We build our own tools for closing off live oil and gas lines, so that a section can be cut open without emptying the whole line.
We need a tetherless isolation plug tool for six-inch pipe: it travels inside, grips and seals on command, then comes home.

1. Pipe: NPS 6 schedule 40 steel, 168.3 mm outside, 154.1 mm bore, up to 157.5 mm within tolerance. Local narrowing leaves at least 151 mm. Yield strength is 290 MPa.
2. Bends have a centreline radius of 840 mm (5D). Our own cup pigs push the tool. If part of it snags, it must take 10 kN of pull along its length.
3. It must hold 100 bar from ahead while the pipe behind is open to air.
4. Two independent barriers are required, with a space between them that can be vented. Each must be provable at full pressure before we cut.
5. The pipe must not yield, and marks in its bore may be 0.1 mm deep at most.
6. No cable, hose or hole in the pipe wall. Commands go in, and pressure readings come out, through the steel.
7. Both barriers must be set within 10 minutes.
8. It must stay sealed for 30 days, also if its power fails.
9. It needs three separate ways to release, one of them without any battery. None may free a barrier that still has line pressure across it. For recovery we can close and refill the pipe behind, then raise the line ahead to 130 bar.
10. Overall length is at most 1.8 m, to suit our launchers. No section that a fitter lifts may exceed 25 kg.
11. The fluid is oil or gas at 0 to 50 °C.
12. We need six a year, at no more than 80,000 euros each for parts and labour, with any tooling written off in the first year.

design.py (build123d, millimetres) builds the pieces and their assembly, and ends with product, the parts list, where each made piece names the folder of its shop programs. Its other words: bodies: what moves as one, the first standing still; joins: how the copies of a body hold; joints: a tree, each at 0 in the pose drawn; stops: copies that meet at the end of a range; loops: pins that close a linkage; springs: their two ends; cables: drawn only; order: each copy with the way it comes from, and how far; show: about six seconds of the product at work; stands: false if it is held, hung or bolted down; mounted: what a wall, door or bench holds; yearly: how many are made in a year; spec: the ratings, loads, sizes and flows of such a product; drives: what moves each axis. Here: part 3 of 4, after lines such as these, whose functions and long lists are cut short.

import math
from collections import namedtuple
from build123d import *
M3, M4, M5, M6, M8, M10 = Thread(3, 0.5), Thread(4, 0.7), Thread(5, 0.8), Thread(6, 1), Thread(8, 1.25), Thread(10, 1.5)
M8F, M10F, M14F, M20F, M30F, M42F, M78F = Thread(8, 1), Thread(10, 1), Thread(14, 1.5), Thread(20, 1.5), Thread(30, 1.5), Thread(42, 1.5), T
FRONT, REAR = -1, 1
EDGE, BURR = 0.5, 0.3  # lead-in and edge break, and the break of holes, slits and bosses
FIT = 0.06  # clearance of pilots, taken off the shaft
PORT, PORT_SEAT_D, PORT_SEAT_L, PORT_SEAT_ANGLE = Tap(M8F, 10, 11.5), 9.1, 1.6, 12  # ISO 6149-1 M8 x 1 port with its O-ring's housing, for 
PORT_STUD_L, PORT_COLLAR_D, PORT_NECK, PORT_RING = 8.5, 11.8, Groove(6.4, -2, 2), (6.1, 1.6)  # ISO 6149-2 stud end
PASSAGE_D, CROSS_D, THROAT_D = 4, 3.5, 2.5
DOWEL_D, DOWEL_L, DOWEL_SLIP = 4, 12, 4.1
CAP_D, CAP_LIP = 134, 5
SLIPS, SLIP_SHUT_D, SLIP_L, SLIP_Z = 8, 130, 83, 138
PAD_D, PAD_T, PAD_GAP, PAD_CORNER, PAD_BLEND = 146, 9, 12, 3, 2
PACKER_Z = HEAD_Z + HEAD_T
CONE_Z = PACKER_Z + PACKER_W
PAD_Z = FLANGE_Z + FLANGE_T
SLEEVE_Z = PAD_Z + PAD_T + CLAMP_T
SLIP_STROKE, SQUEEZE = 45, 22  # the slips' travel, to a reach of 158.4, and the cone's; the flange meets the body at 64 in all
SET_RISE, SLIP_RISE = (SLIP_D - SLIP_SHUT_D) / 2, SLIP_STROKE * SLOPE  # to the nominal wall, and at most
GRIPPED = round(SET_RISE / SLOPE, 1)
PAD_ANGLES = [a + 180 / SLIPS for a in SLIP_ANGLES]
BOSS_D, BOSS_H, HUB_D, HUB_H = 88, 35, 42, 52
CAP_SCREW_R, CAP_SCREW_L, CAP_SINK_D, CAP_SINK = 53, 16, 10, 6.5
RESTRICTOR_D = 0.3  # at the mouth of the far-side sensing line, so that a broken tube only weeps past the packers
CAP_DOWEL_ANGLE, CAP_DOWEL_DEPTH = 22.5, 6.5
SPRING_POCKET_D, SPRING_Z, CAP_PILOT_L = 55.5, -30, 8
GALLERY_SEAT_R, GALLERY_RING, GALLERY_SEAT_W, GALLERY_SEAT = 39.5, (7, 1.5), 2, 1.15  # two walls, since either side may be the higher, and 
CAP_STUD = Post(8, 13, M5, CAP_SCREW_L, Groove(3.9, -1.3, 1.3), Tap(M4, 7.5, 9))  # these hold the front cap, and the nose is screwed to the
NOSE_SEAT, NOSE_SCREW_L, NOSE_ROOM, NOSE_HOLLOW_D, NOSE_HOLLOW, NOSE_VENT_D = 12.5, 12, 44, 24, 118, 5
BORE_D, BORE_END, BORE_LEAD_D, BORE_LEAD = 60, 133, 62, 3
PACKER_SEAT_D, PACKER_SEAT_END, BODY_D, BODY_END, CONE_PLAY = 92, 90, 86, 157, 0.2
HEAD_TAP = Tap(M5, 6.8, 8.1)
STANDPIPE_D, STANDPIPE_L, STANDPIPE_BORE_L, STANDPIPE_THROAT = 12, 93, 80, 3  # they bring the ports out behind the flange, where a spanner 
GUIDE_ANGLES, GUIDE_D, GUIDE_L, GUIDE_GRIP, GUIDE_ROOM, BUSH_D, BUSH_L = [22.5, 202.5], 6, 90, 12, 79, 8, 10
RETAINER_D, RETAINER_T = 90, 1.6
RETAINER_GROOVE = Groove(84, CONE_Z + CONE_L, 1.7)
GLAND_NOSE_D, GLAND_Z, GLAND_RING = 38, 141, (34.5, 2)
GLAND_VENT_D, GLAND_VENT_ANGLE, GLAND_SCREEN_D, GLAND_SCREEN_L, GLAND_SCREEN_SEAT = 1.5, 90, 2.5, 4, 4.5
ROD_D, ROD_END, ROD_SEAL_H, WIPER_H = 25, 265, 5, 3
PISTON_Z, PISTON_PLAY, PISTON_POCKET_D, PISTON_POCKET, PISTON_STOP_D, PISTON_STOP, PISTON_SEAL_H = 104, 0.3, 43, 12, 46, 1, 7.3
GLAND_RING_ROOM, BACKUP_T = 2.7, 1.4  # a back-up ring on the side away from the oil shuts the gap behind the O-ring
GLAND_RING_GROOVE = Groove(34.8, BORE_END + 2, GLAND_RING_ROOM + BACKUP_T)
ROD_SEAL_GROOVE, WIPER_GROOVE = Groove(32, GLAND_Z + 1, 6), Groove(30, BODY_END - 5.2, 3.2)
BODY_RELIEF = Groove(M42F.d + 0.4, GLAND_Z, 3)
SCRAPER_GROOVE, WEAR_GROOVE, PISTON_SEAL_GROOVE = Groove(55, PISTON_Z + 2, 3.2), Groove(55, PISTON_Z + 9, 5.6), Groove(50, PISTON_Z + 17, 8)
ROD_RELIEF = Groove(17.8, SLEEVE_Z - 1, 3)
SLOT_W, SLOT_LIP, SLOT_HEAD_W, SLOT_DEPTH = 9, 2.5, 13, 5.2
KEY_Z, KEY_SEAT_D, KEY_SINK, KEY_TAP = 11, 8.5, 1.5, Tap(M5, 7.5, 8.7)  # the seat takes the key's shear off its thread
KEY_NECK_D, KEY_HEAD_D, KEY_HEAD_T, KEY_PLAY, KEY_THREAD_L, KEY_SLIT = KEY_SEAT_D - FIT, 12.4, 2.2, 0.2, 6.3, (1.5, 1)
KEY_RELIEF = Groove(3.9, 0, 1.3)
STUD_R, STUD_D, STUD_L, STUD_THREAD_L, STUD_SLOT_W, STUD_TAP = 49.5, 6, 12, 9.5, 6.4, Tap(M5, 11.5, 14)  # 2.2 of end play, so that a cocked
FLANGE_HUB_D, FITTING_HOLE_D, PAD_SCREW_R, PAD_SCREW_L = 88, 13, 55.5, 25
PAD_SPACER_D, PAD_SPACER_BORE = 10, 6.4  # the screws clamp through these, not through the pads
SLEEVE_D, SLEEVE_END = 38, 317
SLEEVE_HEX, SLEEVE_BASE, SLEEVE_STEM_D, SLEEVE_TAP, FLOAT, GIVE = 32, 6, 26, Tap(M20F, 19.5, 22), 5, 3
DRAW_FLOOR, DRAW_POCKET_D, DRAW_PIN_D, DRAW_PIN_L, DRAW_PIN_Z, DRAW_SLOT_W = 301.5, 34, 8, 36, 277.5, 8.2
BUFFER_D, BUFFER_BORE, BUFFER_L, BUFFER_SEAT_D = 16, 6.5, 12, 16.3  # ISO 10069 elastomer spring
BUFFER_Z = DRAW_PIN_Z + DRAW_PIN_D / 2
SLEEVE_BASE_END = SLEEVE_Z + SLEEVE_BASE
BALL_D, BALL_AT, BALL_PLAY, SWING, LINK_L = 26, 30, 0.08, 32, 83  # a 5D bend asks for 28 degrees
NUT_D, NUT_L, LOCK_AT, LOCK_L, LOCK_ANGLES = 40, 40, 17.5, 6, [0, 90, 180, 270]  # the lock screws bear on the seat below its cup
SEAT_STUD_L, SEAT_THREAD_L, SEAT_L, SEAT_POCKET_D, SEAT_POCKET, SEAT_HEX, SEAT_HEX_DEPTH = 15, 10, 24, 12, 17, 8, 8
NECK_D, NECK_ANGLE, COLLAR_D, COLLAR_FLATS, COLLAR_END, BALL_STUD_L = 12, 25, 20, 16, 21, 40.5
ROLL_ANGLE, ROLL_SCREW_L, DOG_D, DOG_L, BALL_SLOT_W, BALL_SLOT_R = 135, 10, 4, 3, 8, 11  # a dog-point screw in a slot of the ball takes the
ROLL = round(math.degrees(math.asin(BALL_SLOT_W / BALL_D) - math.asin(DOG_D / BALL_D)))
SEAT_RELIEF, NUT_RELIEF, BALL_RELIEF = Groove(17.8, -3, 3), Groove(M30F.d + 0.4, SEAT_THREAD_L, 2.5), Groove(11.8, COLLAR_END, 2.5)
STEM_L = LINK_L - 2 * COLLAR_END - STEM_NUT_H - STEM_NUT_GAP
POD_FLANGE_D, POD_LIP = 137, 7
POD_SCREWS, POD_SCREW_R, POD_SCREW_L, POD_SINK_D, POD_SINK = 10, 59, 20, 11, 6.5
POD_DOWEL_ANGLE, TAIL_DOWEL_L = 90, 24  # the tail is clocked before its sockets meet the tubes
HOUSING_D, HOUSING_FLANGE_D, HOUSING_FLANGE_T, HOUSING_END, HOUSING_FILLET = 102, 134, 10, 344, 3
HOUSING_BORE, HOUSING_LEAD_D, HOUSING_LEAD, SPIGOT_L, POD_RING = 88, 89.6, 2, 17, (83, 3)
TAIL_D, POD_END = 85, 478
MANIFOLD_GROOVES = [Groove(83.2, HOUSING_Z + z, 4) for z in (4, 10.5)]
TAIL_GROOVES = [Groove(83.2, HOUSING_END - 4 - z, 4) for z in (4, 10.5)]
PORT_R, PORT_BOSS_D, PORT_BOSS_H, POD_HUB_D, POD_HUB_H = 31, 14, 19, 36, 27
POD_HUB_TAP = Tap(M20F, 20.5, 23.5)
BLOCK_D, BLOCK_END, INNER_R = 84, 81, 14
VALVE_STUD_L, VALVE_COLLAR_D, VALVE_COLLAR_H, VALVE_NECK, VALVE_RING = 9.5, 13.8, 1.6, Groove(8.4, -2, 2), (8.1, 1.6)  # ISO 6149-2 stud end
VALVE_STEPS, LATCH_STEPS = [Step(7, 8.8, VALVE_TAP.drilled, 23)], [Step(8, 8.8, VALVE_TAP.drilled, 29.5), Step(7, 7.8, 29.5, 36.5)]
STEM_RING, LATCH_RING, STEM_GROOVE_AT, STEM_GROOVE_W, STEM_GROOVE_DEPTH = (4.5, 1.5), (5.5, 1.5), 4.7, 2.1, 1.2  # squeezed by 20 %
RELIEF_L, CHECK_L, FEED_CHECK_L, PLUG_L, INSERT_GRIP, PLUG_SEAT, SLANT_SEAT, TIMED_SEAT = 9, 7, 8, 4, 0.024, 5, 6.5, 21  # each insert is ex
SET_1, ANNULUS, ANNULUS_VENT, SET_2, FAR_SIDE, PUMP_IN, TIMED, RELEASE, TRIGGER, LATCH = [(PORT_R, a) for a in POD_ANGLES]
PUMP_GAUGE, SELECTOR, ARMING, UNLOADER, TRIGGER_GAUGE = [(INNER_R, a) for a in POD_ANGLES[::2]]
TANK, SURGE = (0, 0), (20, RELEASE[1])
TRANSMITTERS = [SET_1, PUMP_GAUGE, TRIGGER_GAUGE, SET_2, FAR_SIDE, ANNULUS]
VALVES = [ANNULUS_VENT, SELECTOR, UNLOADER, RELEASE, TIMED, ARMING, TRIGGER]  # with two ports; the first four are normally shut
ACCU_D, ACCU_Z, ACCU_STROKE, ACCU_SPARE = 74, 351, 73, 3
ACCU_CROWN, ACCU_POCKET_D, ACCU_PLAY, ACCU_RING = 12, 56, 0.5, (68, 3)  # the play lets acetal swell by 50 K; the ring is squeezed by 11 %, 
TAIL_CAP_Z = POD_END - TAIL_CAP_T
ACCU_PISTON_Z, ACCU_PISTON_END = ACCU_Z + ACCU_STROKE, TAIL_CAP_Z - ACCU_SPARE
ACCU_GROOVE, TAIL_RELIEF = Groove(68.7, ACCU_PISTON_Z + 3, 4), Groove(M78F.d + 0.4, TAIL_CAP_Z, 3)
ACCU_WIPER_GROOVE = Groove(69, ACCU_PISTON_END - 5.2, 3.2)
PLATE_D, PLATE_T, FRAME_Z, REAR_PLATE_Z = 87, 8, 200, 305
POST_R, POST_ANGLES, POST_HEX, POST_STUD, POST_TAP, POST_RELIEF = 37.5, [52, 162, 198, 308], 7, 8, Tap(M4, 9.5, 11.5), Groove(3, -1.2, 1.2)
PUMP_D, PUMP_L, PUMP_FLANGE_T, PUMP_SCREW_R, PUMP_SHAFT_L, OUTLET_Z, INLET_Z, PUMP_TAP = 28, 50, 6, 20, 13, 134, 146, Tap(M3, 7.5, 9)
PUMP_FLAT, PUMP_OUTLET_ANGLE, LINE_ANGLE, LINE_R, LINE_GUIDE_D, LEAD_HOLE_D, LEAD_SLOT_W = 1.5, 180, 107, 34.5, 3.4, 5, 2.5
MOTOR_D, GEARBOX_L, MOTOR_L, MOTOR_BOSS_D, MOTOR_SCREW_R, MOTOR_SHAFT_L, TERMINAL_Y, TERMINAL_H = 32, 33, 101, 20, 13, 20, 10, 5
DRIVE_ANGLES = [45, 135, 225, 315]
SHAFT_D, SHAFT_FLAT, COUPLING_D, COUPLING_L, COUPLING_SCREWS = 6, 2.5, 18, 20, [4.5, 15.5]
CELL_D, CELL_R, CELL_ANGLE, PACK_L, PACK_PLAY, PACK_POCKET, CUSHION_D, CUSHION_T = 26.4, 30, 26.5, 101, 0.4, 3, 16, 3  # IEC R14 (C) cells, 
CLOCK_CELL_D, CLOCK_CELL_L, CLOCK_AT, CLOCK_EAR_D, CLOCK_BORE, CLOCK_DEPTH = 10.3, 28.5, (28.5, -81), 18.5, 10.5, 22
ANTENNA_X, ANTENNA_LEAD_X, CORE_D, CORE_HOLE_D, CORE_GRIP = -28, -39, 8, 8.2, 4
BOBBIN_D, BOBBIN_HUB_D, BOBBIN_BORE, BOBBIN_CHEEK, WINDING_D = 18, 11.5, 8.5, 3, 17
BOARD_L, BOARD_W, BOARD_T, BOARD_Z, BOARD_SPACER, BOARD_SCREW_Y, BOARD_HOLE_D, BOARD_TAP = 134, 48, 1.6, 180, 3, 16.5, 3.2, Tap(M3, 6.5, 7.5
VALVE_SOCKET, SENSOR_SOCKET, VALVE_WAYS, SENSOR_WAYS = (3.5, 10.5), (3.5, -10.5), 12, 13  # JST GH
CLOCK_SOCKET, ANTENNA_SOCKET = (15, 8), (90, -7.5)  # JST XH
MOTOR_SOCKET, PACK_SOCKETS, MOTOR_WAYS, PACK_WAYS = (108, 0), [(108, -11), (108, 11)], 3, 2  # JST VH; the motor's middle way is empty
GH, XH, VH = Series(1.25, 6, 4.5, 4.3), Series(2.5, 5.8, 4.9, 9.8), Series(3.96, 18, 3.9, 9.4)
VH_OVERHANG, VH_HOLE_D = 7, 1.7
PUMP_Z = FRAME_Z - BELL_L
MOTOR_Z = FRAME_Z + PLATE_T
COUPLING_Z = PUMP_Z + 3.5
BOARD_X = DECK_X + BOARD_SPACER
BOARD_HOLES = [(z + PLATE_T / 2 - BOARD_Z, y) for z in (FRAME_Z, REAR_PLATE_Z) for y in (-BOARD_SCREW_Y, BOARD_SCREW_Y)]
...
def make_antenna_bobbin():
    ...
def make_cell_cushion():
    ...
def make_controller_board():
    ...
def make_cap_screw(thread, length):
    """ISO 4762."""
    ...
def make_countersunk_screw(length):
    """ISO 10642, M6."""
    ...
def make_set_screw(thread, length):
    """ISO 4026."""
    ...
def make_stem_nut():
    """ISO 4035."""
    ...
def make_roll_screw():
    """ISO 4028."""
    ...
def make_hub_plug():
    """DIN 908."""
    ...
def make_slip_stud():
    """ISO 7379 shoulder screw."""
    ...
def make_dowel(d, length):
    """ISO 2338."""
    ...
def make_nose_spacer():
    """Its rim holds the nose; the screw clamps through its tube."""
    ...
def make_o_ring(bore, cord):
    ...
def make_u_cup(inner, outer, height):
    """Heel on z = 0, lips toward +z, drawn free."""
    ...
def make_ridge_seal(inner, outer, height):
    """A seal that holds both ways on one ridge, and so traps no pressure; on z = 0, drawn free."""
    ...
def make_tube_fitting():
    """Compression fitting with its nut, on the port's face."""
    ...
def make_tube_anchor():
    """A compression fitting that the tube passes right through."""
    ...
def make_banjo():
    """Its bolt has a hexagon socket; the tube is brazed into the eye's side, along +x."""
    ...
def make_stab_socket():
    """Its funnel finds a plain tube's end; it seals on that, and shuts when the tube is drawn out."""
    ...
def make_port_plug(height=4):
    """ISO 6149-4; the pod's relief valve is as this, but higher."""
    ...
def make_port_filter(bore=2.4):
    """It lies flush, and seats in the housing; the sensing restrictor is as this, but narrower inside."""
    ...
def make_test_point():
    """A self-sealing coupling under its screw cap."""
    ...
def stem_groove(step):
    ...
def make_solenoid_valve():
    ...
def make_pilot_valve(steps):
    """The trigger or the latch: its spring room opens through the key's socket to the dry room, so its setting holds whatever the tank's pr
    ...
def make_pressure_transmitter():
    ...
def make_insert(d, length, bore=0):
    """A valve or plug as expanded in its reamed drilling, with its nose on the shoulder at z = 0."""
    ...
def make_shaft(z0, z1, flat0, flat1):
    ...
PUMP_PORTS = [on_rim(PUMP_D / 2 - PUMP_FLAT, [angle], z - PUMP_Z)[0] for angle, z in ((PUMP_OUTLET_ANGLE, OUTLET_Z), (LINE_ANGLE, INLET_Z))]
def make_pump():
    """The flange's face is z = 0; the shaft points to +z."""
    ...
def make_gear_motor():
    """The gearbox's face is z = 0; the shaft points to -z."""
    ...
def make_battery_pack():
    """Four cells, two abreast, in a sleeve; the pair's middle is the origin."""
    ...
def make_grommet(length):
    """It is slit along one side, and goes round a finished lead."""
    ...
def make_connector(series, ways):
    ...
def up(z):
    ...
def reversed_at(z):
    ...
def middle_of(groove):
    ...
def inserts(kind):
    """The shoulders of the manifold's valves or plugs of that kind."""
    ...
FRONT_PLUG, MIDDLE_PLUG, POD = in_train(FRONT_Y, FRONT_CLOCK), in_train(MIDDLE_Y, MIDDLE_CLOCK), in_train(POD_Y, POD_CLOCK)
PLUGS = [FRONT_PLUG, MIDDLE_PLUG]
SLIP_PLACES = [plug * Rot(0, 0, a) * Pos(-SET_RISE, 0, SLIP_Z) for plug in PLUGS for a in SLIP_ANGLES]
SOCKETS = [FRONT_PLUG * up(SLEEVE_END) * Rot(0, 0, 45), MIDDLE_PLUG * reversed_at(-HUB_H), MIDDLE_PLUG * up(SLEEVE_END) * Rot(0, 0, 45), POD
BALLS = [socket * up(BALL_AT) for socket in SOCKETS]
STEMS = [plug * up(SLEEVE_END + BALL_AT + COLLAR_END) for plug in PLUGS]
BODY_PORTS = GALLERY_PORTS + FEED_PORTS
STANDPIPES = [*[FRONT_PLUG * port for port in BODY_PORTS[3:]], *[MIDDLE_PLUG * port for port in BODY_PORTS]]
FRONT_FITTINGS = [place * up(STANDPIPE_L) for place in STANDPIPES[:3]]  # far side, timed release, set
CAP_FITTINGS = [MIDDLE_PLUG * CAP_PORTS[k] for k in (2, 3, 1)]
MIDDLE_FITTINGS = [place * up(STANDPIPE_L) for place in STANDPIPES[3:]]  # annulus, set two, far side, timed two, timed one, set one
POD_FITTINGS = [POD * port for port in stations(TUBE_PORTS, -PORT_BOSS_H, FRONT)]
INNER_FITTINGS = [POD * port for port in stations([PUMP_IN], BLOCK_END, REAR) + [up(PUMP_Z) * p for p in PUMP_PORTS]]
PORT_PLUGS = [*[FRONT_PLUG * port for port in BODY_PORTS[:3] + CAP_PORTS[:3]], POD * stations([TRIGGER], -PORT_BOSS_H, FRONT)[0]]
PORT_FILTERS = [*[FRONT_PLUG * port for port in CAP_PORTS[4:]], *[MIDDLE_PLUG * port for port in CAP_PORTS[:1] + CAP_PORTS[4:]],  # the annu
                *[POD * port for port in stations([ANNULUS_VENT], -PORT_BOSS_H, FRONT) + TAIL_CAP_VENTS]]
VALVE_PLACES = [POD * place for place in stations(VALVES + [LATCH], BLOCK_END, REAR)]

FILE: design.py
STEM_RINGS = [POD * place * middle_of(stem_groove(steps[-1])) for places, steps in CAVITIES for place in places]
MOUTH_PLUGS = [channel.mouth * up(-channel.plug_seat) for channel in CHANNELS if channel.plug_seat]
BOARD = POD * Location(Plane((BOARD_X, 0, BOARD_Z), x_dir=(0, 0, 1), z_dir=(1, 0, 0)))
PACK_Z = REAR_PLATE_Z + PACK_POCKET - PACK_L
ANTENNA = POD * Pos(ANTENNA_X, 0, MOTOR_Z)
CLOCK_CELL = POD * Location(polar(*CLOCK_AT, PUMP_Z + CLOCK_DEPTH - CLOCK_CELL_L))

if __name__ == "__main__":
    nose, ring, cap, body, gland, piston = make_nose(), make_guide_ring(), make_end_cap(), make_plug_body(), make_gland(), make_piston()
    spring, packer, garter, cone, slip, key = make_return_spring(), make_packer(), make_garter_spring(), make_cone(), make_slip(), make_slip_key()
    flange, pad, clamp, sleeve = make_actuator_flange(), make_guide_pad(), make_pad_clamp(), make_rod_sleeve()
    draw_tube, draw_pin, link_spring, inner_spring = make_draw_tube(), make_dowel(DRAW_PIN_D, DRAW_PIN_L), make_link_spring(), make_inner_spring()
    seat, nut, ball, stem, stem_nut = make_ball_seat(), make_socket_nut(), make_ball_stud(), make_link_stem(), make_stem_nut()
    front_post, rear_post, cushion, pack = make_front_post(), make_rear_post(), make_cell_cushion(), make_battery_pack()
    cap_screw, nose_screw, pod_screw = make_cap_screw(M5, CAP_SCREW_L), make_cap_screw(M4, NOSE_SCREW_L), make_cap_screw(M6, POD_SCREW_L)
    drive_screw, board_screw, plate_screw = make_cap_screw(M3, 12), make_cap_screw(M3, 10), make_cap_screw(M4, 16)
    pad_screw, lock_screw, grub_screw, stud = make_countersunk_screw(PAD_SCREW_L), make_set_screw(M8, LOCK_L), make_set_screw(M4, 6), make_slip_stud()
    dowel, guide_pin, bush = make_dowel(DOWEL_D, DOWEL_L), make_dowel(GUIDE_D, GUIDE_L), turned([(GUIDE_D + FIT, 0), (BUSH_D, 0, 0.3), (BUSH_D, BUSH_L), (GUIDE_D + FIT, BUSH_L, 0.2)])
    nose_spacer, pad_spacer, board_spacer = make_nose_spacer(), turned(band(PAD_SPACER_BORE, PAD_SPACER_D, 0, PAD_T)), turned(band(BOARD_HOLE_D, 6, 0, BOARD_SPACER))
    retainer = turned(band(RETAINER_GROOVE.d, RETAINER_D, 0, RETAINER_T))
    rod_seal, wiper = make_ridge_seal(ROD_D, ROD_SEAL_GROOVE.d, ROD_SEAL_H), make_u_cup(ROD_D, WIPER_GROOVE.d, WIPER_H)
    piston_seal, wear_ring = make_ridge_seal(PISTON_SEAL_GROOVE.d, BORE_D, PISTON_SEAL_H), turned([(WEAR_GROOVE.d, 0.05, 0.3), (BORE_D - FIT, 0.05), (BORE_D - FIT, WEAR_GROOVE.width - 0.05), (WEAR_GROOVE.d, WEAR_GROOVE.width - 0.05, 0.3)])
    gallery_ring, gland_ring, pod_ring = make_o_ring(*GALLERY_RING), make_o_ring(*GLAND_RING), make_o_ring(*POD_RING)
    backup_ring = turned(band(GLAND_RING_GROOVE.d, GLAND_NOSE_D, 0, BACKUP_T))
    fitting, port_plug, port_filter = make_tube_fitting(), make_port_plug(), make_port_filter()
    anchor, stab_socket = make_tube_anchor(), make_stab_socket()
    standpipe, port_ring, cap_stud, roll_screw = make_standpipe(), make_o_ring(*PORT_RING), make_cap_stud(), make_roll_screw()
    scraper, link_buffer = make_u_cup(SCRAPER_GROOVE.d, BORE_D, WIPER_H), turned(band(BUFFER_BORE, BUFFER_D, 0, BUFFER_L))
    solenoid, transmitter, valve_ring, stem_ring = make_solenoid_valve(), make_pressure_transmitter(), make_o_ring(*VALVE_RING), make_o_ring(*STEM_RING)
    feed_valve, gland_screen = make_insert(CROSS_D, FEED_CHECK_L, 1.2), make_insert(GLAND_SCREEN_D, GLAND_SCREEN_L, 1.2)
    check_valve, passage_plug, inner_plug = make_insert(CROSS_D, CHECK_L, 1.5), make_insert(PASSAGE_D, PLUG_L), make_insert(CROSS_D, PLUG_L)
    grommet = make_grommet(PLATE_T - PACK_POCKET)
    lead_socket, power_socket = make_connector(XH, 2), make_connector(VH, PACK_WAYS)

    assembly = Compound(children=[
        FRONT_PLUG * nose,  # Nose-1
        *[FRONT_PLUG * place * reversed_at(0) * nose_spacer for place in NOSE_POCKETS],  # Nose spacer
        *[FRONT_PLUG * place * nose_screw for place in NOSE_POCKETS],  # Nose screw
        *[plug * cap for plug in PLUGS],  # End cap
        *[FRONT_PLUG * place * up(-CAP_SINK) * cap_stud for place in CAP_SCREWS],  # Cap stud
        FRONT_PLUG * reversed_at(-HUB_H) * make_hub_plug(),  # Hub plug-1
        *[MIDDLE_PLUG * place * up(-CAP_SINK) * cap_screw for place in CAP_SCREWS],  # Cap screw
        *[plug * place * up(0.75 - GALLERY_SEAT) * gallery_ring for plug in PLUGS for place in CAP_SEATS],  # Gallery O-ring
        *[plug * up(CAP_LIP) * ring for plug in PLUGS],  # Guide ring
        *[POD * up(z) * ring for z in (POD_LIP, HOUSING_END)],  # Guide ring
        *[plug * body for plug in PLUGS],  # Plug body
        *[plug * HEAD_DOWEL[0] * up(-CAP_DOWEL_DEPTH) * dowel for plug in PLUGS],  # Dowel
        *[plug * gland for plug in PLUGS],  # Gland
        *[plug * up(GLAND_RING_GROOVE.z + GLAND_RING_ROOM / 2) * gland_ring for plug in PLUGS],  # Gland O-ring
        *[plug * up(GLAND_RING_GROOVE.z + GLAND_RING_ROOM) * backup_ring for plug in PLUGS],  # Back-up ring
        *[plug * reversed_at(ROD_SEAL_GROOVE.z + ROD_SEAL_GROOVE.width) * rod_seal for plug in PLUGS],  # Rod seal
        *[plug * up(WIPER_GROOVE.z) * wiper for plug in PLUGS],  # Rod wiper
        *[plug * GLAND_SCREEN * up(-GLAND_SCREEN_SEAT) * gland_screen for plug in PLUGS],  # Gland screen
        *[plug * place * up(-BUSH_L) * bush for plug in PLUGS for place in GUIDE_HOLES],  # Guide bush
        *[plug * piston for plug in PLUGS],  # Piston
        *[plug * middle_of(PISTON_SEAL_GROOVE) * up(-PISTON_SEAL_H / 2) * piston_seal for plug in PLUGS],  # Piston seal
        *[plug * up(WEAR_GROOVE.z) * wear_ring for plug in PLUGS],  # Wear ring
        *[plug * reversed_at(SCRAPER_GROOVE.z + SCRAPER_GROOVE.width) * scraper for plug in PLUGS],  # Piston scraper
        *[plug * up(SPRING_Z) * spring for plug in PLUGS],  # Return spring
        *[plug * up(SPRING_Z) * inner_spring for plug in PLUGS],  # Inner spring
        *[plug * up(PACKER_Z) * packer for plug in PLUGS],  # Packer
        *[plug * up(PACKER_Z) * place * garter for plug in PLUGS for place in GARTERS],  # Garter spring
        *[plug * up(CONE_Z) * Rot(0, 0, turn) * cone for plug, turn in zip(PLUGS, (180, 0))],  # Cone
        *[plug * up(RETAINER_GROOVE.z) * retainer for plug in PLUGS],  # Retaining ring
        *[place * slip for place in SLIP_PLACES],  # Slip
        *[place * KEY_SEAT * key for place in SLIP_PLACES],  # Slip key
        *[place * STUD_SEAT * stud for place in SLIP_PLACES],  # Slip stud
        *[plug * flange for plug in PLUGS],  # Actuator flange
        *[plug * place * up(-GUIDE_GRIP) * guide_pin for plug in PLUGS for place in GUIDE_SEATS],  # Guide pin
        *[plug * up(PAD_Z) * Rot(0, 0, a) * pad for plug in PLUGS for a in PAD_ANGLES],  # Guide pad
        *[plug * place * pad_spacer for plug in PLUGS for place in on_circle(PAD_SCREW_R, PAD_ANGLES, PAD_Z, REAR)],  # Pad spacer
        *[plug * up(PAD_Z + PAD_T) * clamp for plug in PLUGS],  # Pad clamp
        *[plug * up(PAD_Z + PAD_T) * place * pad_screw for plug in PLUGS for place in CLAMP_SCREWS],  # Pad screw
        *[plug * sleeve for plug in PLUGS],  # Rod sleeve
        *[plug * up(SLEEVE_BASE_END) * link_spring for plug in PLUGS],  # Link spring
        *[plug * up(BUFFER_Z) * link_buffer for plug in PLUGS],  # Link buffer
        *[plug * draw_tube for plug in PLUGS],  # Draw tube
        *[plug * DRAW_PIN * up(-(SLEEVE_D + DRAW_PIN_L) / 2) * draw_pin for plug in PLUGS],  # Draw pin
        *[place * seat for place in SOCKETS],  # Ball seat
        *[place * nut for place in SOCKETS],  # Socket nut
        *[place * hole * up(LOCK_L - (NUT_D - BALL_D) / 2) * lock_screw for place in SOCKETS for hole in LOCK_HOLES],  # Lock screw
        *[place * ROLL_HOLE * roll_screw for place in SOCKETS],  # Roll screw
        *[place * ball for place in BALLS],  # Ball stud
        *[place * stem for place in STEMS],  # Link stem
        *[place * up(STEM_L) * stem_nut for place in STEMS],  # Stem nut
        *[place * standpipe for place in STANDPIPES],  # Standpipe
        *[place * up(-PORT_RING[1] / 2) * port_ring for place in STANDPIPES],  # Port O-ring
        *[place * fitting for place in FRONT_FITTINGS + CAP_FITTINGS + MIDDLE_FITTINGS + POD_FITTINGS + INNER_FITTINGS],  # Tube fitting
        *[place * port_plug for place in PORT_PLUGS],  # Port plug
        *[place * port_filter for place in PORT_FILTERS],  # Port filter
        FRONT_PLUG * CAP_PORTS[3] * make_port_filter(RESTRICTOR_D),  # Sensing restrictor-1
        POD * make_manifold(),  # Manifold-1
        *[POD * middle_of(groove) * pod_ring for groove in MANIFOLD_GROOVES + TAIL_GROOVES],  # Pod O-ring
        *[POD * place * check_valve for place in inserts("check")],  # Check valve
        *[POD * place * feed_valve for place in inserts("feed")],  # Feed check valve
        POD * up(BLOCK_END - RELIEF_SEAT) * make_insert(PASSAGE_D, RELIEF_L, 1),  # Relief valve-1
        POD * inserts("surge")[0] * make_insert(CROSS_D, RELIEF_L, 0.8),  # Cylinder relief valve-1
        POD * inserts("screen")[0] * make_insert(CROSS_D, CHECK_L, 2),  # Oil screen-1
        *[POD * place * inner_plug for place in inserts("plug")],  # Inner plug
        *[POD * place * passage_plug for place in MOUTH_PLUGS],  # Passage plug
        POD * stations([RELEASE], -PORT_BOSS_H, FRONT)[0] * make_port_plug(8),  # Pod relief valve-1
        POD * stations([LATCH], -PORT_BOSS_H, FRONT)[0] * make_test_point(),  # Test point-1
        POD * up(BLOCK_END) * Rot(0, 0, SURGE[1]) * make_banjo(),  # Banjo-1
        *[POD * place * solenoid for place in stations(VALVES[:4], BLOCK_END, REAR)],  # Solenoid valve
        POD * stations([TIMED], BLOCK_END, REAR)[0] * solenoid,  # Timed valve-1
        POD * stations([ARMING], BLOCK_END, REAR)[0] * solenoid,  # Arming valve-1
        POD * stations([TRIGGER], BLOCK_END, REAR)[0] * make_pilot_valve(VALVE_STEPS),  # Trigger valve-1
        POD * stations([LATCH], BLOCK_END, REAR)[0] * make_pilot_valve(LATCH_STEPS),  # Latching valve-1
        *[place * up(-VALVE_RING[1] / 2) * valve_ring for place in VALVE_PLACES],  # Valve O-ring
        *[place * stem_ring for place in STEM_RINGS],  # Stem O-ring
        VALVE_PLACES[-1] * middle_of(stem_groove(LATCH_STEPS[0])) * make_o_ring(*LATCH_RING),  # Latch O-ring-1
        *[POD * place * transmitter for place in stations(TRANSMITTERS, BLOCK_END, REAR)],  # Pressure transmitter
        *[POD * place * front_post for place in MANIFOLD_POSTS],  # Front post
        POD * make_drive_frame(),  # Drive frame-1
        *[POD * place * anchor for place in line_holes(FRAME_Z, FRONT)],  # Tube anchor
        POD * up(PUMP_Z) * make_pump(),  # Pump-1
        POD * up(PUMP_Z) * make_shaft(-12, PUMP_SHAFT_L, 4, PUMP_SHAFT_L),  # Pump shaft-1
        POD * up(MOTOR_Z) * make_gear_motor(),  # Gear motor-1
        POD * up(MOTOR_Z) * make_shaft(-MOTOR_SHAFT_L, 10, -MOTOR_SHAFT_L, -8),  # Gear motor shaft-1
        POD * up(COUPLING_Z) * make_coupling(),  # Coupling-1
        *[POD * up(COUPLING_Z) * place * up(SHAFT_FLAT + 6 - COUPLING_D / 2) * grub_screw for place in COUPLING_TAPS],  # Grub screw
        *[POD * place * drive_screw for place in on_circle(MOTOR_SCREW_R, DRIVE_ANGLES, FRAME_Z, FRONT) + [p * up(PUMP_FLANGE_T) for p in PUMP_SCREWS]],  # Drive screw
        *[POD * place * rear_post for place in on_circle(POST_R, POST_ANGLES, MOTOR_Z, REAR)],  # Rear post
        *[POD * Location(cell) * up(MOTOR_Z - PACK_POCKET) * cushion for pair in CELLS for cell in pair],  # Cell cushion
        *[POD * place * pack for place in on_circle(CELL_R * cos(CELL_ANGLE), [LINE_ANGLE, -LINE_ANGLE], PACK_Z, REAR)],  # Battery pack
        CLOCK_CELL * turned([(0, 0), (CLOCK_CELL_D, 0, EDGE), (CLOCK_CELL_D, CLOCK_CELL_L, EDGE), (0, CLOCK_CELL_L)]),  # Clock battery-1
        POD * CLOCK_LOCK[0] * up((CLOCK_CELL_D - CLOCK_EAR_D) / 2 + 4) * make_set_screw(M4, 4),  # Clock screw-1
        ANTENNA * up(-CORE_GRIP) * make_antenna_core(),  # Antenna core-1
        ANTENNA * make_antenna_bobbin(),  # Antenna bobbin-1
        ANTENNA * turned(band(BOBBIN_HUB_D, WINDING_D, BOBBIN_CHEEK + EDGE, BOBBIN_L - BOBBIN_CHEEK - EDGE)),  # Antenna winding-1
        POD * make_rear_plate(),  # Rear plate-1
        *[POD * place * reversed_at(-PLATE_T) * grommet for place in LEAD_HOLES[:2]],  # Lead grommet
        POD * LEAD_HOLES[2] * reversed_at(-PLATE_T) * make_grommet(PLATE_T),  # Antenna grommet-1
        *[POD * place * plate_screw for place in on_circle(POST_R, POST_ANGLES, REAR_PLATE_Z + PLATE_T, REAR)],  # Plate screw
        BOARD * make_controller_board(),  # Controller board-1
        *[BOARD * Pos(x, y, -BOARD_SPACER) * board_spacer for x, y in BOARD_HOLES],  # Board spacer
        *[BOARD * Pos(x, y, BOARD_T) * board_screw for x, y in BOARD_HOLES],  # Board screw
        BOARD * Pos(*VALVE_SOCKET, BOARD_T) * make_connector(GH, VALVE_WAYS),  # Signal connector-1
        BOARD * Pos(*SENSOR_SOCKET, BOARD_T) * make_connector(GH, SENSOR_WAYS),  # Transmitter connector-1
        *[BOARD * Pos(x, y, BOARD_T) * lead_socket for x, y in (CLOCK_SOCKET, ANTENNA_SOCKET)],  # Lead connector
        *[BOARD * Pos(x + VH_OVERHANG, y, BOARD_T) * power_socket for x, y in PACK_SOCKETS],  # Power connector
        BOARD * Pos(*MOTOR_SOCKET, BOARD_T) * Pos(VH_OVERHANG, 0) * make_connector(VH, MOTOR_WAYS),  # Motor connector-1
        POD * make_pod_housing(),  # Pod housing-1
        POD * HOUSING_DOWELS[0] * up(-CAP_DOWEL_DEPTH) * dowel,  # Dowel-3
        POD * HOUSING_DOWELS[1] * up(-CAP_DOWEL_DEPTH) * make_dowel(DOWEL_D, TAIL_DOWEL_L),  # Tail dowel-1
        *[POD * place * up(-POD_SINK) * pod_screw for place in MANIFOLD_SCREWS + TAIL_SCREWS],  # Pod screw
        POD * make_tail(),  # Tail-1
        *[POD * place * stab_socket for place in TAIL_PORTS],  # Stab socket
        POD * make_accumulator_piston(),  # Accumulator piston-1
        POD * middle_of(ACCU_GROOVE) * make_o_ring(*ACCU_RING),  # Accumulator O-ring-1
        POD * up(ACCU_WIPER_GROOVE.z) * make_u_cup(ACCU_WIPER_GROOVE.d, ACCU_D, WIPER_H),  # Accumulator wiper-1
        POD * up(ACCU_PISTON_Z + ACCU_CROWN) * make_accumulator_spring(),  # Accumulator spring-1
        POD * make_tail_cap(),  # Tail cap-1
    ])


# ---- The product

FRONTWARD, REARWARD = [0, -1, 0], [0, 1, 0]
STRONG = "stainless steel 420"
STEEL, BLACK, SEAL_RUBBER = "stainless steel", "blackened steel", "polyurethane rubber, 93 Shore A"
# Both plugs are set before the line is bled, while the accumulator stands at line pressure; so their oil is locked in at SET_BAR + LINE_BAR, and their relief valve stays shut when it is bled
SET_BAR, RELIEF_BAR, LINE_BAR, TOW_FORCE = 200, 330, 100, 10000
TRIP_BAR, TRIP_WITHIN, RECOVERY_BAR = 115, 10, 130  # over the dry room; trigger and latch trip midway between the line's pressure and recovery's
SET_FORCE = round(SET_BAR / 10 * math.pi / 4 * (BORE_D**2 - ROD_D**2))
PUMP_CC, PUMP_RPM = 0.1, 450
SET_SPEED = round(PUMP_CC * 1000 * PUMP_RPM / 60 / (math.pi / 4 * (BORE_D**2 - ROD_D**2)), 2)
PLUG_NAMES = ["front", "middle"]


def at(place, *point):
    return [round(v, 3) for v in (place * Pos(*point)).position]


def way(place, *direction):
    return list(((place * Pos(*direction)).position - place.position).normalized())


def named(piece, first, count=1):
    return [f"{piece}-{first + k}" for k in range(count)]


def own(module, **pieces):
    """The copies that belong to one plug, or to one socket, given how many each has."""
    return [copy for piece, count in pieces.items() for copy in named(piece.replace("_O_", " O-").replace("_", " "), module * count + 1, count)]


def threaded(male, thread, z0, z1, place=Location()):
    return {"male": male, "d": thread.d, "pitch": thread.pitch, "from": at(place, 0, 0, z0), "to": at(place, 0, 0, z1)}


def made(name, material, finish, *threads):
    return {name: {"folder": name.lower().replace(" ", "_"), "material": material, "finish": finish, **({"threads": list(threads)} if threads else {})}}


def bought(name, material, finish, grams, *threads):
    return {"bought": name, "material": material, "finish": finish, "grams": grams, **({"threads": list(threads)} if threads else {})}


def made_post(name, material, finish, sizes):
    return made(name, material, finish, threaded(True, sizes.thread, -sizes.stud, sizes.relief.z), threaded(False, sizes.tap.thread, sizes.length, sizes.length - sizes.tap.depth))


def port_thread(place):
    return threaded(False, M8F, PORT_NECK.z, -PORT.depth, place)


def o_ring(size):
    return {"bought": f"ORING {size[0]}x{size[1]}", "material": "rubber FKM"}


PUMP = "miniature piston pump 0.1 cm3 a turn, 350 bar, inlet to 150 bar"
SOLENOID = "miniature cartridge solenoid valve 12 V 3 W, 450 bar, M10 x 1"
GEAR_MOTOR = "planetary gear motor 32 mm, 12 V, 40 W, 14:1, 450 rpm, 0.5 N m, 3 A"
PORT_STUD = threaded(True, M8F, PORT_NECK.z, -PORT_STUD_L)
VALVE_STUD = threaded(True, M10F, VALVE_NECK.z, -VALVE_STUD_L)
PIECES = {
    **made("Nose", "PA12", "#e8b814 plastic"),
    **made("Guide ring", "TPU", "#ddb23a plastic"),
    **made("Guide pad", "TPU", "#c9b632 plastic"),
    **made("End cap", "stainless steel 316", STEEL, threaded(False, M20F, -HUB_H, SPRING_Z)),
    **made("Plug body", STRONG, STEEL, threaded(False, M42F, BODY_END, GLAND_Z + BODY_RELIEF.width), *[port_thread(p) for p in BODY_PORTS],
           *[threaded(False, M5, 0, -HEAD_TAP.depth, p) for p in HEAD_SCREWS]),
    **made("Gland", "phosphor bronze", "bronze", threaded(True, M42F, BODY_END, GLAND_Z)),
    **made("Piston", STRONG, STEEL, threaded(True, M20F, ROD_END, ROD_RELIEF.z + ROD_RELIEF.width)),
    **made("Return spring", "spring steel", "zinc steel"),
    **made("Packer", "rubber NBR", "#2c2e31 rubber"),
    **made("Cone", "alloy steel 42CrMo4", "#55575b steel"),  # bought hardened and tempered; bonded PTFE keeps its friction under 0.1, and the taper locks only over 0.31
    **made("Slip", "case-hardening steel 16MnCr5", "#b57a1e brass", threaded(False, M5, 0, KEY_TAP.depth, KEY_SEAT)),
    **made("Slip key", STRONG, STEEL, threaded(True, M5, KEY_THREAD_L, KEY_RELIEF.width)),
    **made("Actuator flange", STRONG, STEEL),
    **made("Pad clamp", "stainless steel 316", STEEL),
    **made("Rod sleeve", STRONG, STEEL, threaded(False, M20F, SLEEVE_Z, SLEEVE_Z + SLEEVE_TAP.depth)),
    **made("Ball seat", "phosphor bronze", "bronze", threaded(True, M20F, -SEAT_STUD_L, SEAT_RELIEF.z), threaded(True, M30F, SEAT_THREAD_L, 0)),
    **made("Socket nut", "stainless steel 316", STEEL, threaded(False, M30F, 0, NUT_RELIEF.z)),
    **made("Ball stud", STRONG, STEEL, threaded(True, M14F, BALL_STUD_L, COLLAR_END + BALL_RELIEF.width)),
    **made("Link stem", "stainless steel 316", STEEL, threaded(False, M14F, 0, STEM_L)),
    **made("Manifold", "titanium grade 2", "titanium", threaded(False, M20F, -POD_HUB_H, POD_HUB_TAP.depth - POD_HUB_H), *[threaded(False, M4, 0, -POST_TAP.depth, p) for p in MANIFOLD_POSTS]),
    **made("Pod housing", "stainless steel 316", "polished stainless steel"),
    **made("Tail", "stainless steel 316", "polished stainless steel", threaded(False, M78F, POD_END, TAIL_CAP_Z + TAIL_RELIEF.width)),
    **made("Tail cap", "stainless steel 316", STEEL, threaded(True, M78F, TAIL_CAP_Z, POD_END)),
    **made("Accumulator piston", "acetal (POM)", "white plastic"),
    **made("Accumulator spring", "stainless steel 304", STEEL),
    **made("Drive frame", "aluminium 6061-T6", "anodised aluminium"),
    **made("Rear plate", "aluminium 6061-T6", "anodised aluminium"),
    **made_post("Front post", "brass C360", "brass", FRONT_POST),
    **made_post("Rear post", "brass C360", "brass", REAR_POST),
    **made("Coupling", "stainless steel 303", STEEL),
    **made("Antenna core", "mild steel S235", "zinc steel"),
    **made("Antenna bobbin", "PA12", "black plastic"),
    **made("Cell cushion", "foam", "black foam"),
    **made("Controller board", "FR4", "green"),
    **made("Draw tube", STRONG, STEEL, threaded(False, M20F, SLEEVE_END, DRAW_FLOOR)),  # in tow its pin bears toward the spring's pocket
    **made("Inner spring", "spring steel", "zinc steel"),
    **made("Link spring", "stainless steel 304", STEEL),
    **made("Standpipe", "stainless steel 316", STEEL, PORT_STUD, port_thread(up(STANDPIPE_L))),
    **made_post("Cap stud", "stainless steel 316", STEEL, CAP_STUD),
    "Nose screw": {"bought": f"ISO4762 M4x{NOSE_SCREW_L}", "finish": STEEL},
    "Cap screw": {"bought": f"ISO4762 M5x{CAP_SCREW_L}", "finish": "dark stainless steel"},
    "Pod screw": {"bought": f"ISO4762 M6x{POD_SCREW_L}", "finish": "dark stainless steel"},
    "Pad screw": {"bought": f"ISO10642 M6x{PAD_SCREW_L}", "finish": STEEL},
    "Lock screw": {"bought": f"ISO4026 M8x{LOCK_L}", "finish": BLACK},
    "Roll screw": bought("self-locking set screw with dog point M6 x 10, ISO 4028, stainless, nylon patch to DIN 267-28", STEEL, STEEL, 1.5, threaded(True, M6, 0, DOG_L - ROLL_SCREW_L)),
    "Stem nut": {"bought": f"ISO4035 M{M14F.d}x{M14F.pitch}", "finish": STEEL},

    "Hub plug": bought("screw plug DIN908 M20x1.5, stainless, hexagon socket 10", STEEL, STEEL, 42, threaded(True, M20F, -2.25, -14)),
    "Drive screw": {"bought": "ISO4762 M3x12"},
    "Board screw": {"bought": "ISO4762 M3x10"},
    "Plate screw": {"bought": "ISO4762 M4x16"},
    "Grub screw": {"bought": "ISO4026 M4x6"},
    "Clock screw": bought("nylon set screw M4 x 4", "PA6", "white plastic", 0.1, threaded(True, M4, 0, -4)),
    "Dowel": {"bought": f"ISO2338 {DOWEL_D}x{DOWEL_L}", "finish": STEEL},
    "Tail dowel": {"bought": f"ISO2338 {DOWEL_D}x{TAIL_DOWEL_L}", "finish": STEEL},
    "Guide pin": {"bought": f"ISO2338 {GUIDE_D}x{GUIDE_L}", "finish": STEEL},
    "Draw pin": bought("hardened dowel pin 8 m6 x 36, stainless, ISO 8734", "hardened stainless steel 420", STEEL, 14),
    "Slip stud": bought("shoulder screw 6 x 12, M5, ISO 7379, stainless A4-80", STEEL, STEEL, 6.4, threaded(True, M5, -2.4, -STUD_THREAD_L)),
    "Nose spacer": bought("flanged compression limiter 4.3 x 6 x 6, stainless", STEEL, STEEL, 1),
    "Pad spacer": bought("spacer sleeve 6.4 x 10 x 9, stainless", STEEL, STEEL, 3.3),
    "Board spacer": bought("nylon spacer 3.2 x 6 x 3", "PA6", "white plastic", 0.1),
    "Guide bush": bought("wrapped composite bush 6 x 8 x 10", "bronze with PTFE lining", "bronze", 1.7),
    "Retaining ring": bought("spiral retaining ring for an 86 mm shaft, stainless", "stainless spring steel 301", STEEL, 10),
    "Garter spring": bought("anti-extrusion garter spring 124 x 12, stainless, two coils of opposite hand on a core, filled with nitrile", "stainless spring steel 301", STEEL, 235),
    "Rod seal": bought("double-acting rod seal 25 x 32 x 5, polyurethane, 400 bar", SEAL_RUBBER, "blue", 1.8),
    "Rod wiper": bought("rod wiper 25 x 30 x 3, polyurethane", SEAL_RUBBER, "blue", 0.7),
    "Piston seal": bought("double-acting piston seal 50 x 60 x 7.3, polyurethane, 400 bar", SEAL_RUBBER, "blue", 5.8),
    "Piston scraper": bought("piston wiper 55 x 60 x 3, polyurethane", SEAL_RUBBER, "blue", 1.5),
    "Accumulator wiper": bought("piston wiper 69 x 74 x 3, polyurethane", SEAL_RUBBER, "blue", 1.9),
    "Link buffer": bought("elastomer spring 16 x 6.5 x 12, ISO 10069, 1 kN at 3 mm", "polyurethane rubber, 90 Shore A", "red rubber", 2.5),
    "Wear ring": bought("split piston guide ring 55 x 60 x 5.5, filled PTFE", "PTFE", "brown plastic", 7),
    "Gallery O-ring": o_ring(GALLERY_RING),
    "Gland O-ring": o_ring(GLAND_RING),
    "Back-up ring": bought("scarf-cut back-up ring 34.8 x 38 x 1.4, filled PTFE, 400 bar", "PTFE", "brown plastic", 0.6),
    "Port O-ring": o_ring(PORT_RING),
    "Valve O-ring": o_ring(VALVE_RING),
    "Stem O-ring": o_ring(STEM_RING),
    "Latch O-ring": o_ring(LATCH_RING),
    "Pod O-ring": o_ring(POD_RING),
    "Accumulator O-ring": o_ring(ACCU_RING),
    "Tube fitting": bought("compression fitting for 3 mm tube, 400 bar, ISO 6149 M8 x 1 stud with O-ring", "stainless steel 316", STEEL, 10, PORT_STUD),
    "Banjo": bought("banjo fitting for 3 mm tube, 250 bar, hexagon socket 5, ISO 6149 M8 x 1 stud with O-ring", "stainless steel 316", STEEL, 15, PORT_STUD),
    "Tube anchor": bought("bored-through compression fitting M6 for 3 mm tube", "stainless steel 316", STEEL, 4, threaded(True, M6, 0, PACK_POCKET - PLATE_T)),
    "Stab socket": bought("self-sealing plug-in socket for 3 mm tube, 200 bar, ISO 6149 M8 x 1 stud with O-ring", "stainless steel 316", STEEL, 5, PORT_STUD),
    "Port plug": bought("port plug ISO 6149-4 M8 x 1 with O-ring, 400 bar", "stainless steel 316", STEEL, 6, PORT_STUD),
    "Pod relief valve": bought("housing relief and bleed valve, opens outward at 0.5 bar, holds 200 bar from outside, ISO 6149 M8 x 1 stud with O-ring", "stainless steel 316", STEEL, 8, PORT_STUD),
    "Port filter": bought("screw-in safety screen M8 x 1, 100 micron", "stainless steel 316", "dark stainless steel", 2, PORT_STUD),
    "Sensing restrictor": bought(f"screw-in restrictor M8 x 1, {RESTRICTOR_D} mm, with a 100 micron screen", "stainless steel 316", "dark stainless steel", 2.5, PORT_STUD),
    "Test point": bought("self-sealing test coupling with screw cap, 630 bar, ISO 6149 M8 x 1 stud with O-ring", "stainless steel 316", STEEL, 15, PORT_STUD),
    "Gland screen": bought("insert safety screen 2.5 mm, 100 micron", "stainless steel 316", STEEL, 0.1),
    "Passage plug": bought("expander plug 4 mm, 450 bar", "stainless steel 303", STEEL, 0.4),
    "Inner plug": bought("expander plug 3.5 mm, 450 bar", "stainless steel 303", STEEL, 0.3),
    "Oil screen": bought("insert safety screen 3.5 mm, 40 micron", "stainless steel 303", STEEL, 0.3),
    "Check valve": bought("insert check valve 3.5 mm, 400 bar, forward flow: free from its expanded end to its nose", "stainless steel 303", STEEL, 0.5),
    "Feed check valve": bought("insert check valve 3.5 mm, 400 bar, reverse flow: free from its nose to its expanded end", "stainless steel 303", STEEL, 0.5),
    "Relief valve": bought(f"insert relief valve 4 mm, opens from its nose at {SET_BAR} bar", "stainless steel 303", STEEL, 0.8),
    "Cylinder relief valve": bought(f"insert thermal relief valve 3.5 mm, opens from its nose at {RELIEF_BAR} bar, reseats tight", "stainless steel 303", STEEL, 0.6),
    "Trigger valve": bought(f"cartridge sequence valve 450 bar, M10 x 1, air-vented spring, opens side to nose at {TRIP_BAR} bar within {TRIP_WITHIN}, whatever its outlet's pressure", STEEL, STEEL, 20, VALVE_STUD),
    "Solenoid valve": bought(f"{SOLENOID}, normally closed", STEEL, "black paint", 30, VALVE_STUD),
    "Timed valve": bought(f"{SOLENOID}, latches open on a 10 ms pulse and shut on a reversed one", STEEL, "black paint", 30, VALVE_STUD),
    "Arming valve": bought(f"{SOLENOID}, normally open", STEEL, "black paint", 30, VALVE_STUD),
    "Latching valve": bought(f"pilot-tripped detent cartridge valve 450 bar, M10 x 1, balanced, air-vented spring, trips at {TRIP_BAR} bar within {TRIP_WITHIN} on its middle port", STEEL, STEEL, 24, VALVE_STUD),
    "Pressure transmitter": bought("pressure transmitter 0 to 600 bar, 4 to 20 mA, two wires, ISO 6149 M8 x 1 stud with O-ring", STEEL, STEEL, 20, PORT_STUD),
    "Pump": bought(PUMP, STEEL, STEEL, 250, *[port_thread(p) for p in PUMP_PORTS]),
    "Pump shaft": bought(PUMP, "steel", "steel", 6),
    "Gear motor": bought(GEAR_MOTOR, "steel", "black paint", 450, *[threaded(False, M3, 0, -6, p) for p in on_circle(MOTOR_SCREW_R, DRIVE_ANGLES, 0, FRONT)]),
    "Gear motor shaft": bought(GEAR_MOTOR, "steel", "steel", 7),
    "Battery pack": bought("lithium primary battery pack 12 V 5 Ah, 2 A steady and 3 A in pulses, four spiral-wound C cells CR26500, with blocking diode, thermistor, protection and lead",
                           "steel and PVC", "blue plastic", 240),
    "Clock battery": bought("battery A23 12 V with lead", "steel", "red plastic", 9),
    "Antenna winding": bought("enamelled copper wire 0.25 mm, 3000 turns, 48 ohm", "copper", "copper", 65),
    "Signal connector": bought("JST GH connector, 12 ways, side-entry header with keyed plug", "PA6", "white plastic", 0.8),
    "Transmitter connector": bought("JST GH connector, 13 ways, side-entry header with keyed plug", "PA6", "white plastic", 0.9),
    "Lead connector": bought("JST XH connector, 2 ways, 3 A, header with keyed plug", "PA6", "white plastic", 0.5),
    "Power connector": bought("JST VH connector, 2 ways, 10 A, side-entry header with keyed plug", "PA6", "white plastic", 1.5),
    "Motor connector": bought("JST VH connector, 3 ways, 10 A, side-entry header with keyed plug", "PA6", "white plastic", 2.2),
    "Lead grommet": bought("slit rubber sleeve grommet 3.6 x 5 x 5", "rubber NBR", "black rubber", 0.1),
    "Antenna grommet": bought("slit rubber sleeve grommet 3.6 x 5 x 8", "rubber NBR", "black rubber", 0.15),
}


def head_copies(m):
    return own(m, Plug_body=1, End_cap=1, Guide_ring=1, Dowel=1, Gallery_O_ring=4, Gland=1, Gland_O_ring=1, Gland_screen=1, Rod_seal=1, Rod_wiper=1, Guide_bush=2, Return_spring=1,
               Inner_spring=1, Packer=1, Retaining_ring=1) + [f"Garter spring-{2 * m + 1}", f"Back-up ring-{m + 1}"]


def socket_copies(s):
    return own(s, Ball_seat=1, Socket_nut=1, Lock_screw=4, Roll_screw=1)


def actuator_copies(m):
    return own(m, Piston=1, Piston_seal=1, Wear_ring=1, Piston_scraper=1, Actuator_flange=1, Guide_pin=2, Guide_pad=SLIPS, Pad_spacer=SLIPS, Pad_clamp=1, Pad_screw=SLIPS,
               Rod_sleeve=1, Link_spring=1, Link_buffer=1)


CAP_FILTERS, TAIL_FILTERS = [named("Port filter", 1, 3) + ["Sensing restrictor-1"], named("Port filter", 4, 4)], named("Port filter", 9, len(TAIL_CAP_VENTS))
CARTRIDGES = own(0, Solenoid_valve=4, Timed_valve=1, Arming_valve=1, Trigger_valve=1, Latching_valve=1)
INSERTS = own(0, Check_valve=7, Feed_check_valve=2, Cylinder_relief_valve=1, Oil_screen=1, Inner_plug=3, Passage_plug=len(MOUTH_PLUGS))
INSERT_PLACES = [POD * place for place in [p for kind in ("check", "feed", "surge", "screen", "plug") for p in inserts(kind)] + MOUTH_PLUGS]
CONNECTORS = own(0, Signal_connector=1, Transmitter_connector=1, Lead_connector=2, Power_connector=2, Motor_connector=1)
BODIES = {
    "front head": head_copies(0) + ["Nose-1"] + own(0, Nose_spacer=8, Nose_screw=8, Cap_stud=8, Hub_plug=1, Standpipe=3, Port_O_ring=3, Tube_fitting=3, Port_plug=6) + CAP_FILTERS[0],
    "middle head": head_copies(1) + socket_copies(1) + named("Cap screw", 1, 8) + named("Standpipe", 4, 6) + named("Port O-ring", 4, 6) + named("Tube fitting", 4, 9) + CAP_FILTERS[1],
    **{f"{name} cone": own(m, Cone=1) + [f"Garter spring-{2 * m + 2}"] for m, name in enumerate(PLUG_NAMES)},
    **{f"{name} actuator": actuator_copies(m) for m, name in enumerate(PLUG_NAMES)},
    **{f"{name} socket": own(m, Draw_tube=1, Draw_pin=1) + socket_copies(2 * m) for m, name in enumerate(PLUG_NAMES)},
    **{f"{name} slip {k + 1}": own(m * SLIPS + k, Slip=1, Slip_key=1, Slip_stud=1) for m, name in enumerate(PLUG_NAMES) for k in range(SLIPS)},
    "front link": own(0, Link_stem=1, Stem_nut=1, Ball_stud=2),
    "rear link": own(1, Link_stem=1, Stem_nut=1, Ball_stud=2),
    "pod": socket_copies(3) + named("Guide ring", 3, 2) + ["Dowel-3", "Port plug-7", "Port filter-8"] + named("Tube fitting", 13, 9) + TAIL_FILTERS + INSERTS + CARTRIDGES + CONNECTORS + own(
        0, Manifold=1, Pod_O_ring=4, Relief_valve=1, Pod_relief_valve=1, Test_point=1, Banjo=1, Tail_dowel=1, Valve_O_ring=8, Stem_O_ring=8, Latch_O_ring=1, Pressure_transmitter=6, Front_post=4,
        Tube_anchor=2, Stab_socket=2, Drive_frame=1, Pump=1, Gear_motor=1, Drive_screw=8, Rear_post=4, Cell_cushion=4, Battery_pack=2, Clock_battery=1, Clock_screw=1, Antenna_core=1, Antenna_bobbin=1,
        Antenna_winding=1, Rear_plate=1, Lead_grommet=2, Antenna_grommet=1, Plate_screw=4, Controller_board=1, Board_spacer=4, Board_screw=4,
        Pod_housing=1, Pod_screw=20, Tail=1, Accumulator_spring=1, Tail_cap=1),
    "pump shaft": own(0, Gear_motor_shaft=1, Coupling=1, Grub_screw=2, Pump_shaft=1),
    "accumulator piston": own(0, Accumulator_piston=1, Accumulator_O_ring=1, Accumulator_wiper=1),
}

# Every thread but those of fittings, valves and board screws is set with threadlocker; that is no join of this list
JOINS = [
    *[[copy, f"Plug body-{m + 1}", "press"] for m in (0, 1) for copy in own(m, Dowel=1, Guide_bush=2)],
    *[[copy, f"Actuator flange-{m + 1}", "press"] for m in (0, 1) for copy in own(m, Guide_pin=2)],
    *[[f"Gland screen-{n}", f"Gland-{n}", "press"] for n in (1, 2)],
    *[[f"Draw pin-{n}", f"Draw tube-{n}", "press"] for n in (1, 2)],
    *[[copy, "Drive frame-1", "glue"] for copy in own(0, Cell_cushion=4)],
    *[[f"Retaining ring-{n}", f"Plug body-{n}", "snap"] for n in (1, 2)],
    *[[f"Wear ring-{n}", f"Piston-{n}", "snap"] for n in (1, 2)],
    *[[f"Back-up ring-{n}", f"Gland-{n}", "snap"] for n in (1, 2)],
    *[[copy, "Pod housing-1", "press"] for copy in ("Dowel-3", "Tail dowel-1")],
    *[[copy, "Manifold-1", "press"] for copy in INSERTS + ["Relief valve-1"]],  # slid onto their shoulders, then expanded by their pins
    *[[copy, "Controller board-1", "solder"] for copy in CONNECTORS],
    *[[copy, "Rear plate-1", "press"] for copy in own(0, Lead_grommet=2, Antenna_grommet=1)],
    ["Antenna winding-1", "Antenna bobbin-1", "linked"],
]


def plug_joints(m):
    name, plug = PLUG_NAMES[m], PLUGS[m]
    return [
        {"name": f"{name} packer", "type": "slide", "on": f"{name} head", "moves": f"{name} cone", "at": at(plug, 0, 0, CONE_Z), "axis": FRONTWARD, "range": [0, SQUEEZE],
         "after": {f"{name} piston": GRIPPED}, "holds_by": "load"},
        {"name": f"{name} piston", "type": "slide", "on": f"{name} cone", "moves": f"{name} actuator", "at": at(plug, 0, 0, BORE_END), "axis": FRONTWARD, "range": [0, SLIP_STROKE]},
        *[{"name": f"{name} slip {k + 1}", "type": "slide", "on": f"{name} actuator", "moves": f"{name} slip {k + 1}", "at": at(place * STUD_SEAT, 0, 0, 0), "axis": way(place, 1, 0, 0),
           "range": [0, round(SLIP_RISE, 3)]} for k, place in enumerate(SLIP_PLACES[m * SLIPS:][:SLIPS])],
        {"name": f"{name} float", "type": "slide", "on": f"{name} actuator", "moves": f"{name} socket", "at": at(plug, 0, 0, DRAW_PIN_Z), "axis": FRONTWARD, "range": [-GIVE, FLOAT]},
    ]


def ball_joint(name, on, moves, ball):
    """Free in its socket: the pipe carries and steers each module."""
    # The socket's mouth ends tilt and lean on a cone, and the roll screw ends the turn
    return {"name": name, "type": "ball", "on": on, "moves": moves, "at": at(BALLS[ball], 0, 0, 0), "axis": REARWARD,
            "range": {"tilt": [-SWING, SWING], "lean": [-SWING, SWING], "turn": [-ROLL, ROLL]}, "holds_by": "load"}


JOINTS = [
    *plug_joints(0),
    ball_joint("ball one", "front socket", "front link", 0),
    ball_joint("ball two", "front link", "middle head", 1),
    *plug_joints(1),
    ball_joint("ball three", "middle socket", "rear link", 2),
    ball_joint("ball four", "rear link", "pod", 3),
    {"name": "pump", "type": "hinge", "on": "pod", "moves": "pump shaft", "at": at(POD, 0, 0, MOTOR_Z), "axis": REARWARD},
    {"name": "accumulator", "type": "slide", "on": "pod", "moves": "accumulator piston", "at": at(POD, 0, 0, ACCU_PISTON_Z), "axis": FRONTWARD, "range": [-ACCU_SPARE, ACCU_STROKE], "holds_by": "load"},
]

# Each slip's key runs in its slot of the cone, so the piston's travel lifts all eight.
LOOPS = [{"type": "slot", "between": [f"{PLUG_NAMES[n // SLIPS]} cone", f"{PLUG_NAMES[n // SLIPS]} slip {n % SLIPS + 1}"], "at": at(place * KEY_SEAT, 0, 0, -KEY_SINK - SLOT_LIP / 2),
          "axis": way(place * KEY_SEAT, 0, 0, 1), "along": way(place * KEY_SEAT, 1, 0, 0)} for n, place in enumerate(SLIP_PLACES)]

STOPS = [
    *[{"joint": f"{name} {joint}", "at": value, "between": [f"{a}-{m * n + 1}", f"{b}-{m + 1}"]} for m, name in enumerate(PLUG_NAMES) for joint, value, a, n, b in (
        ("piston", 0, "Piston", 1, "Plug body"), ("piston", SLIP_STROKE, "Slip key", SLIPS, "Cone"), ("packer", 0, "Cone", 1, "Retaining ring"), ("packer", SQUEEZE, "Cone", 1, "Plug body"),
        ("float", -GIVE, "Draw pin", 1, "Rod sleeve"), ("float", FLOAT, "Draw tube", 1, "Rod sleeve"))],
    *[{"joint": f"ball {ball}.turn", "at": side * ROLL, "between": [f"Roll screw-{n}", f"Ball stud-{n}"]} for n, ball in enumerate(("one", "two", "three", "four"), 1) for side in (-1, 1)],
    {"joint": "accumulator", "at": -ACCU_SPARE, "between": ["Accumulator piston-1", "Tail cap-1"]},
    {"joint": "accumulator", "at": ACCU_STROKE, "between": ["Accumulator piston-1", "Tail-1"]},
]


def put(copies, direction, travel):
    return {"put": [copies] if isinstance(copies, str) else copies, "from": direction, "travel": travel}


def put_each(copies, places, travel):
    """Each copy comes down its own place's z."""
    return [put(copy, way(place, 0, 0, 1), travel) for copy, place in zip(copies, places)]


def group(name, *steps):
    return {"group": name, "steps": list(steps)}


def pushed_up(m, count):
    """The plug's first slips, moved up the taper and out of the way."""
    return {copy: list(Vector(way(SLIP_PLACES[n] * KEY_SEAT, 1, 0, 0)) * 30) for n in range(m * SLIPS, m * SLIPS + count) for copy in own(n, Slip=1, Slip_key=1)}


def slip_steps(m):
    """Each slip enters its slot at the cone's small end, while those already hung are pushed up the taper."""
    steps = []
    for k, place in enumerate(SLIP_PLACES[m * SLIPS:][:SLIPS]):
        n, slope = m * SLIPS + k + 1, Vector(way(place * KEY_SEAT, 1, 0, 0))
        steps += [group(f"slip {n}", {"put": [f"Slip-{n}"]}, put(f"Slip key-{n}", way(place * KEY_SEAT, 0, 0, -1), 12)),
                  {"put": [f"@slip {n}"], "path": [list(slope * -16), [0, 120, 0]], **({"aside": pushed_up(m, k)} if k else {})}]
    return steps


def standpipe_steps(n):
    return [group(f"standpipe {n}", {"put": [f"Standpipe-{n}"]}, put(f"Port O-ring-{n}", FRONTWARD, 12), put(f"Tube fitting-{n if n <= 3 else n + 3}", REARWARD, 12)),
            put(f"@standpipe {n}", REARWARD, 120)]
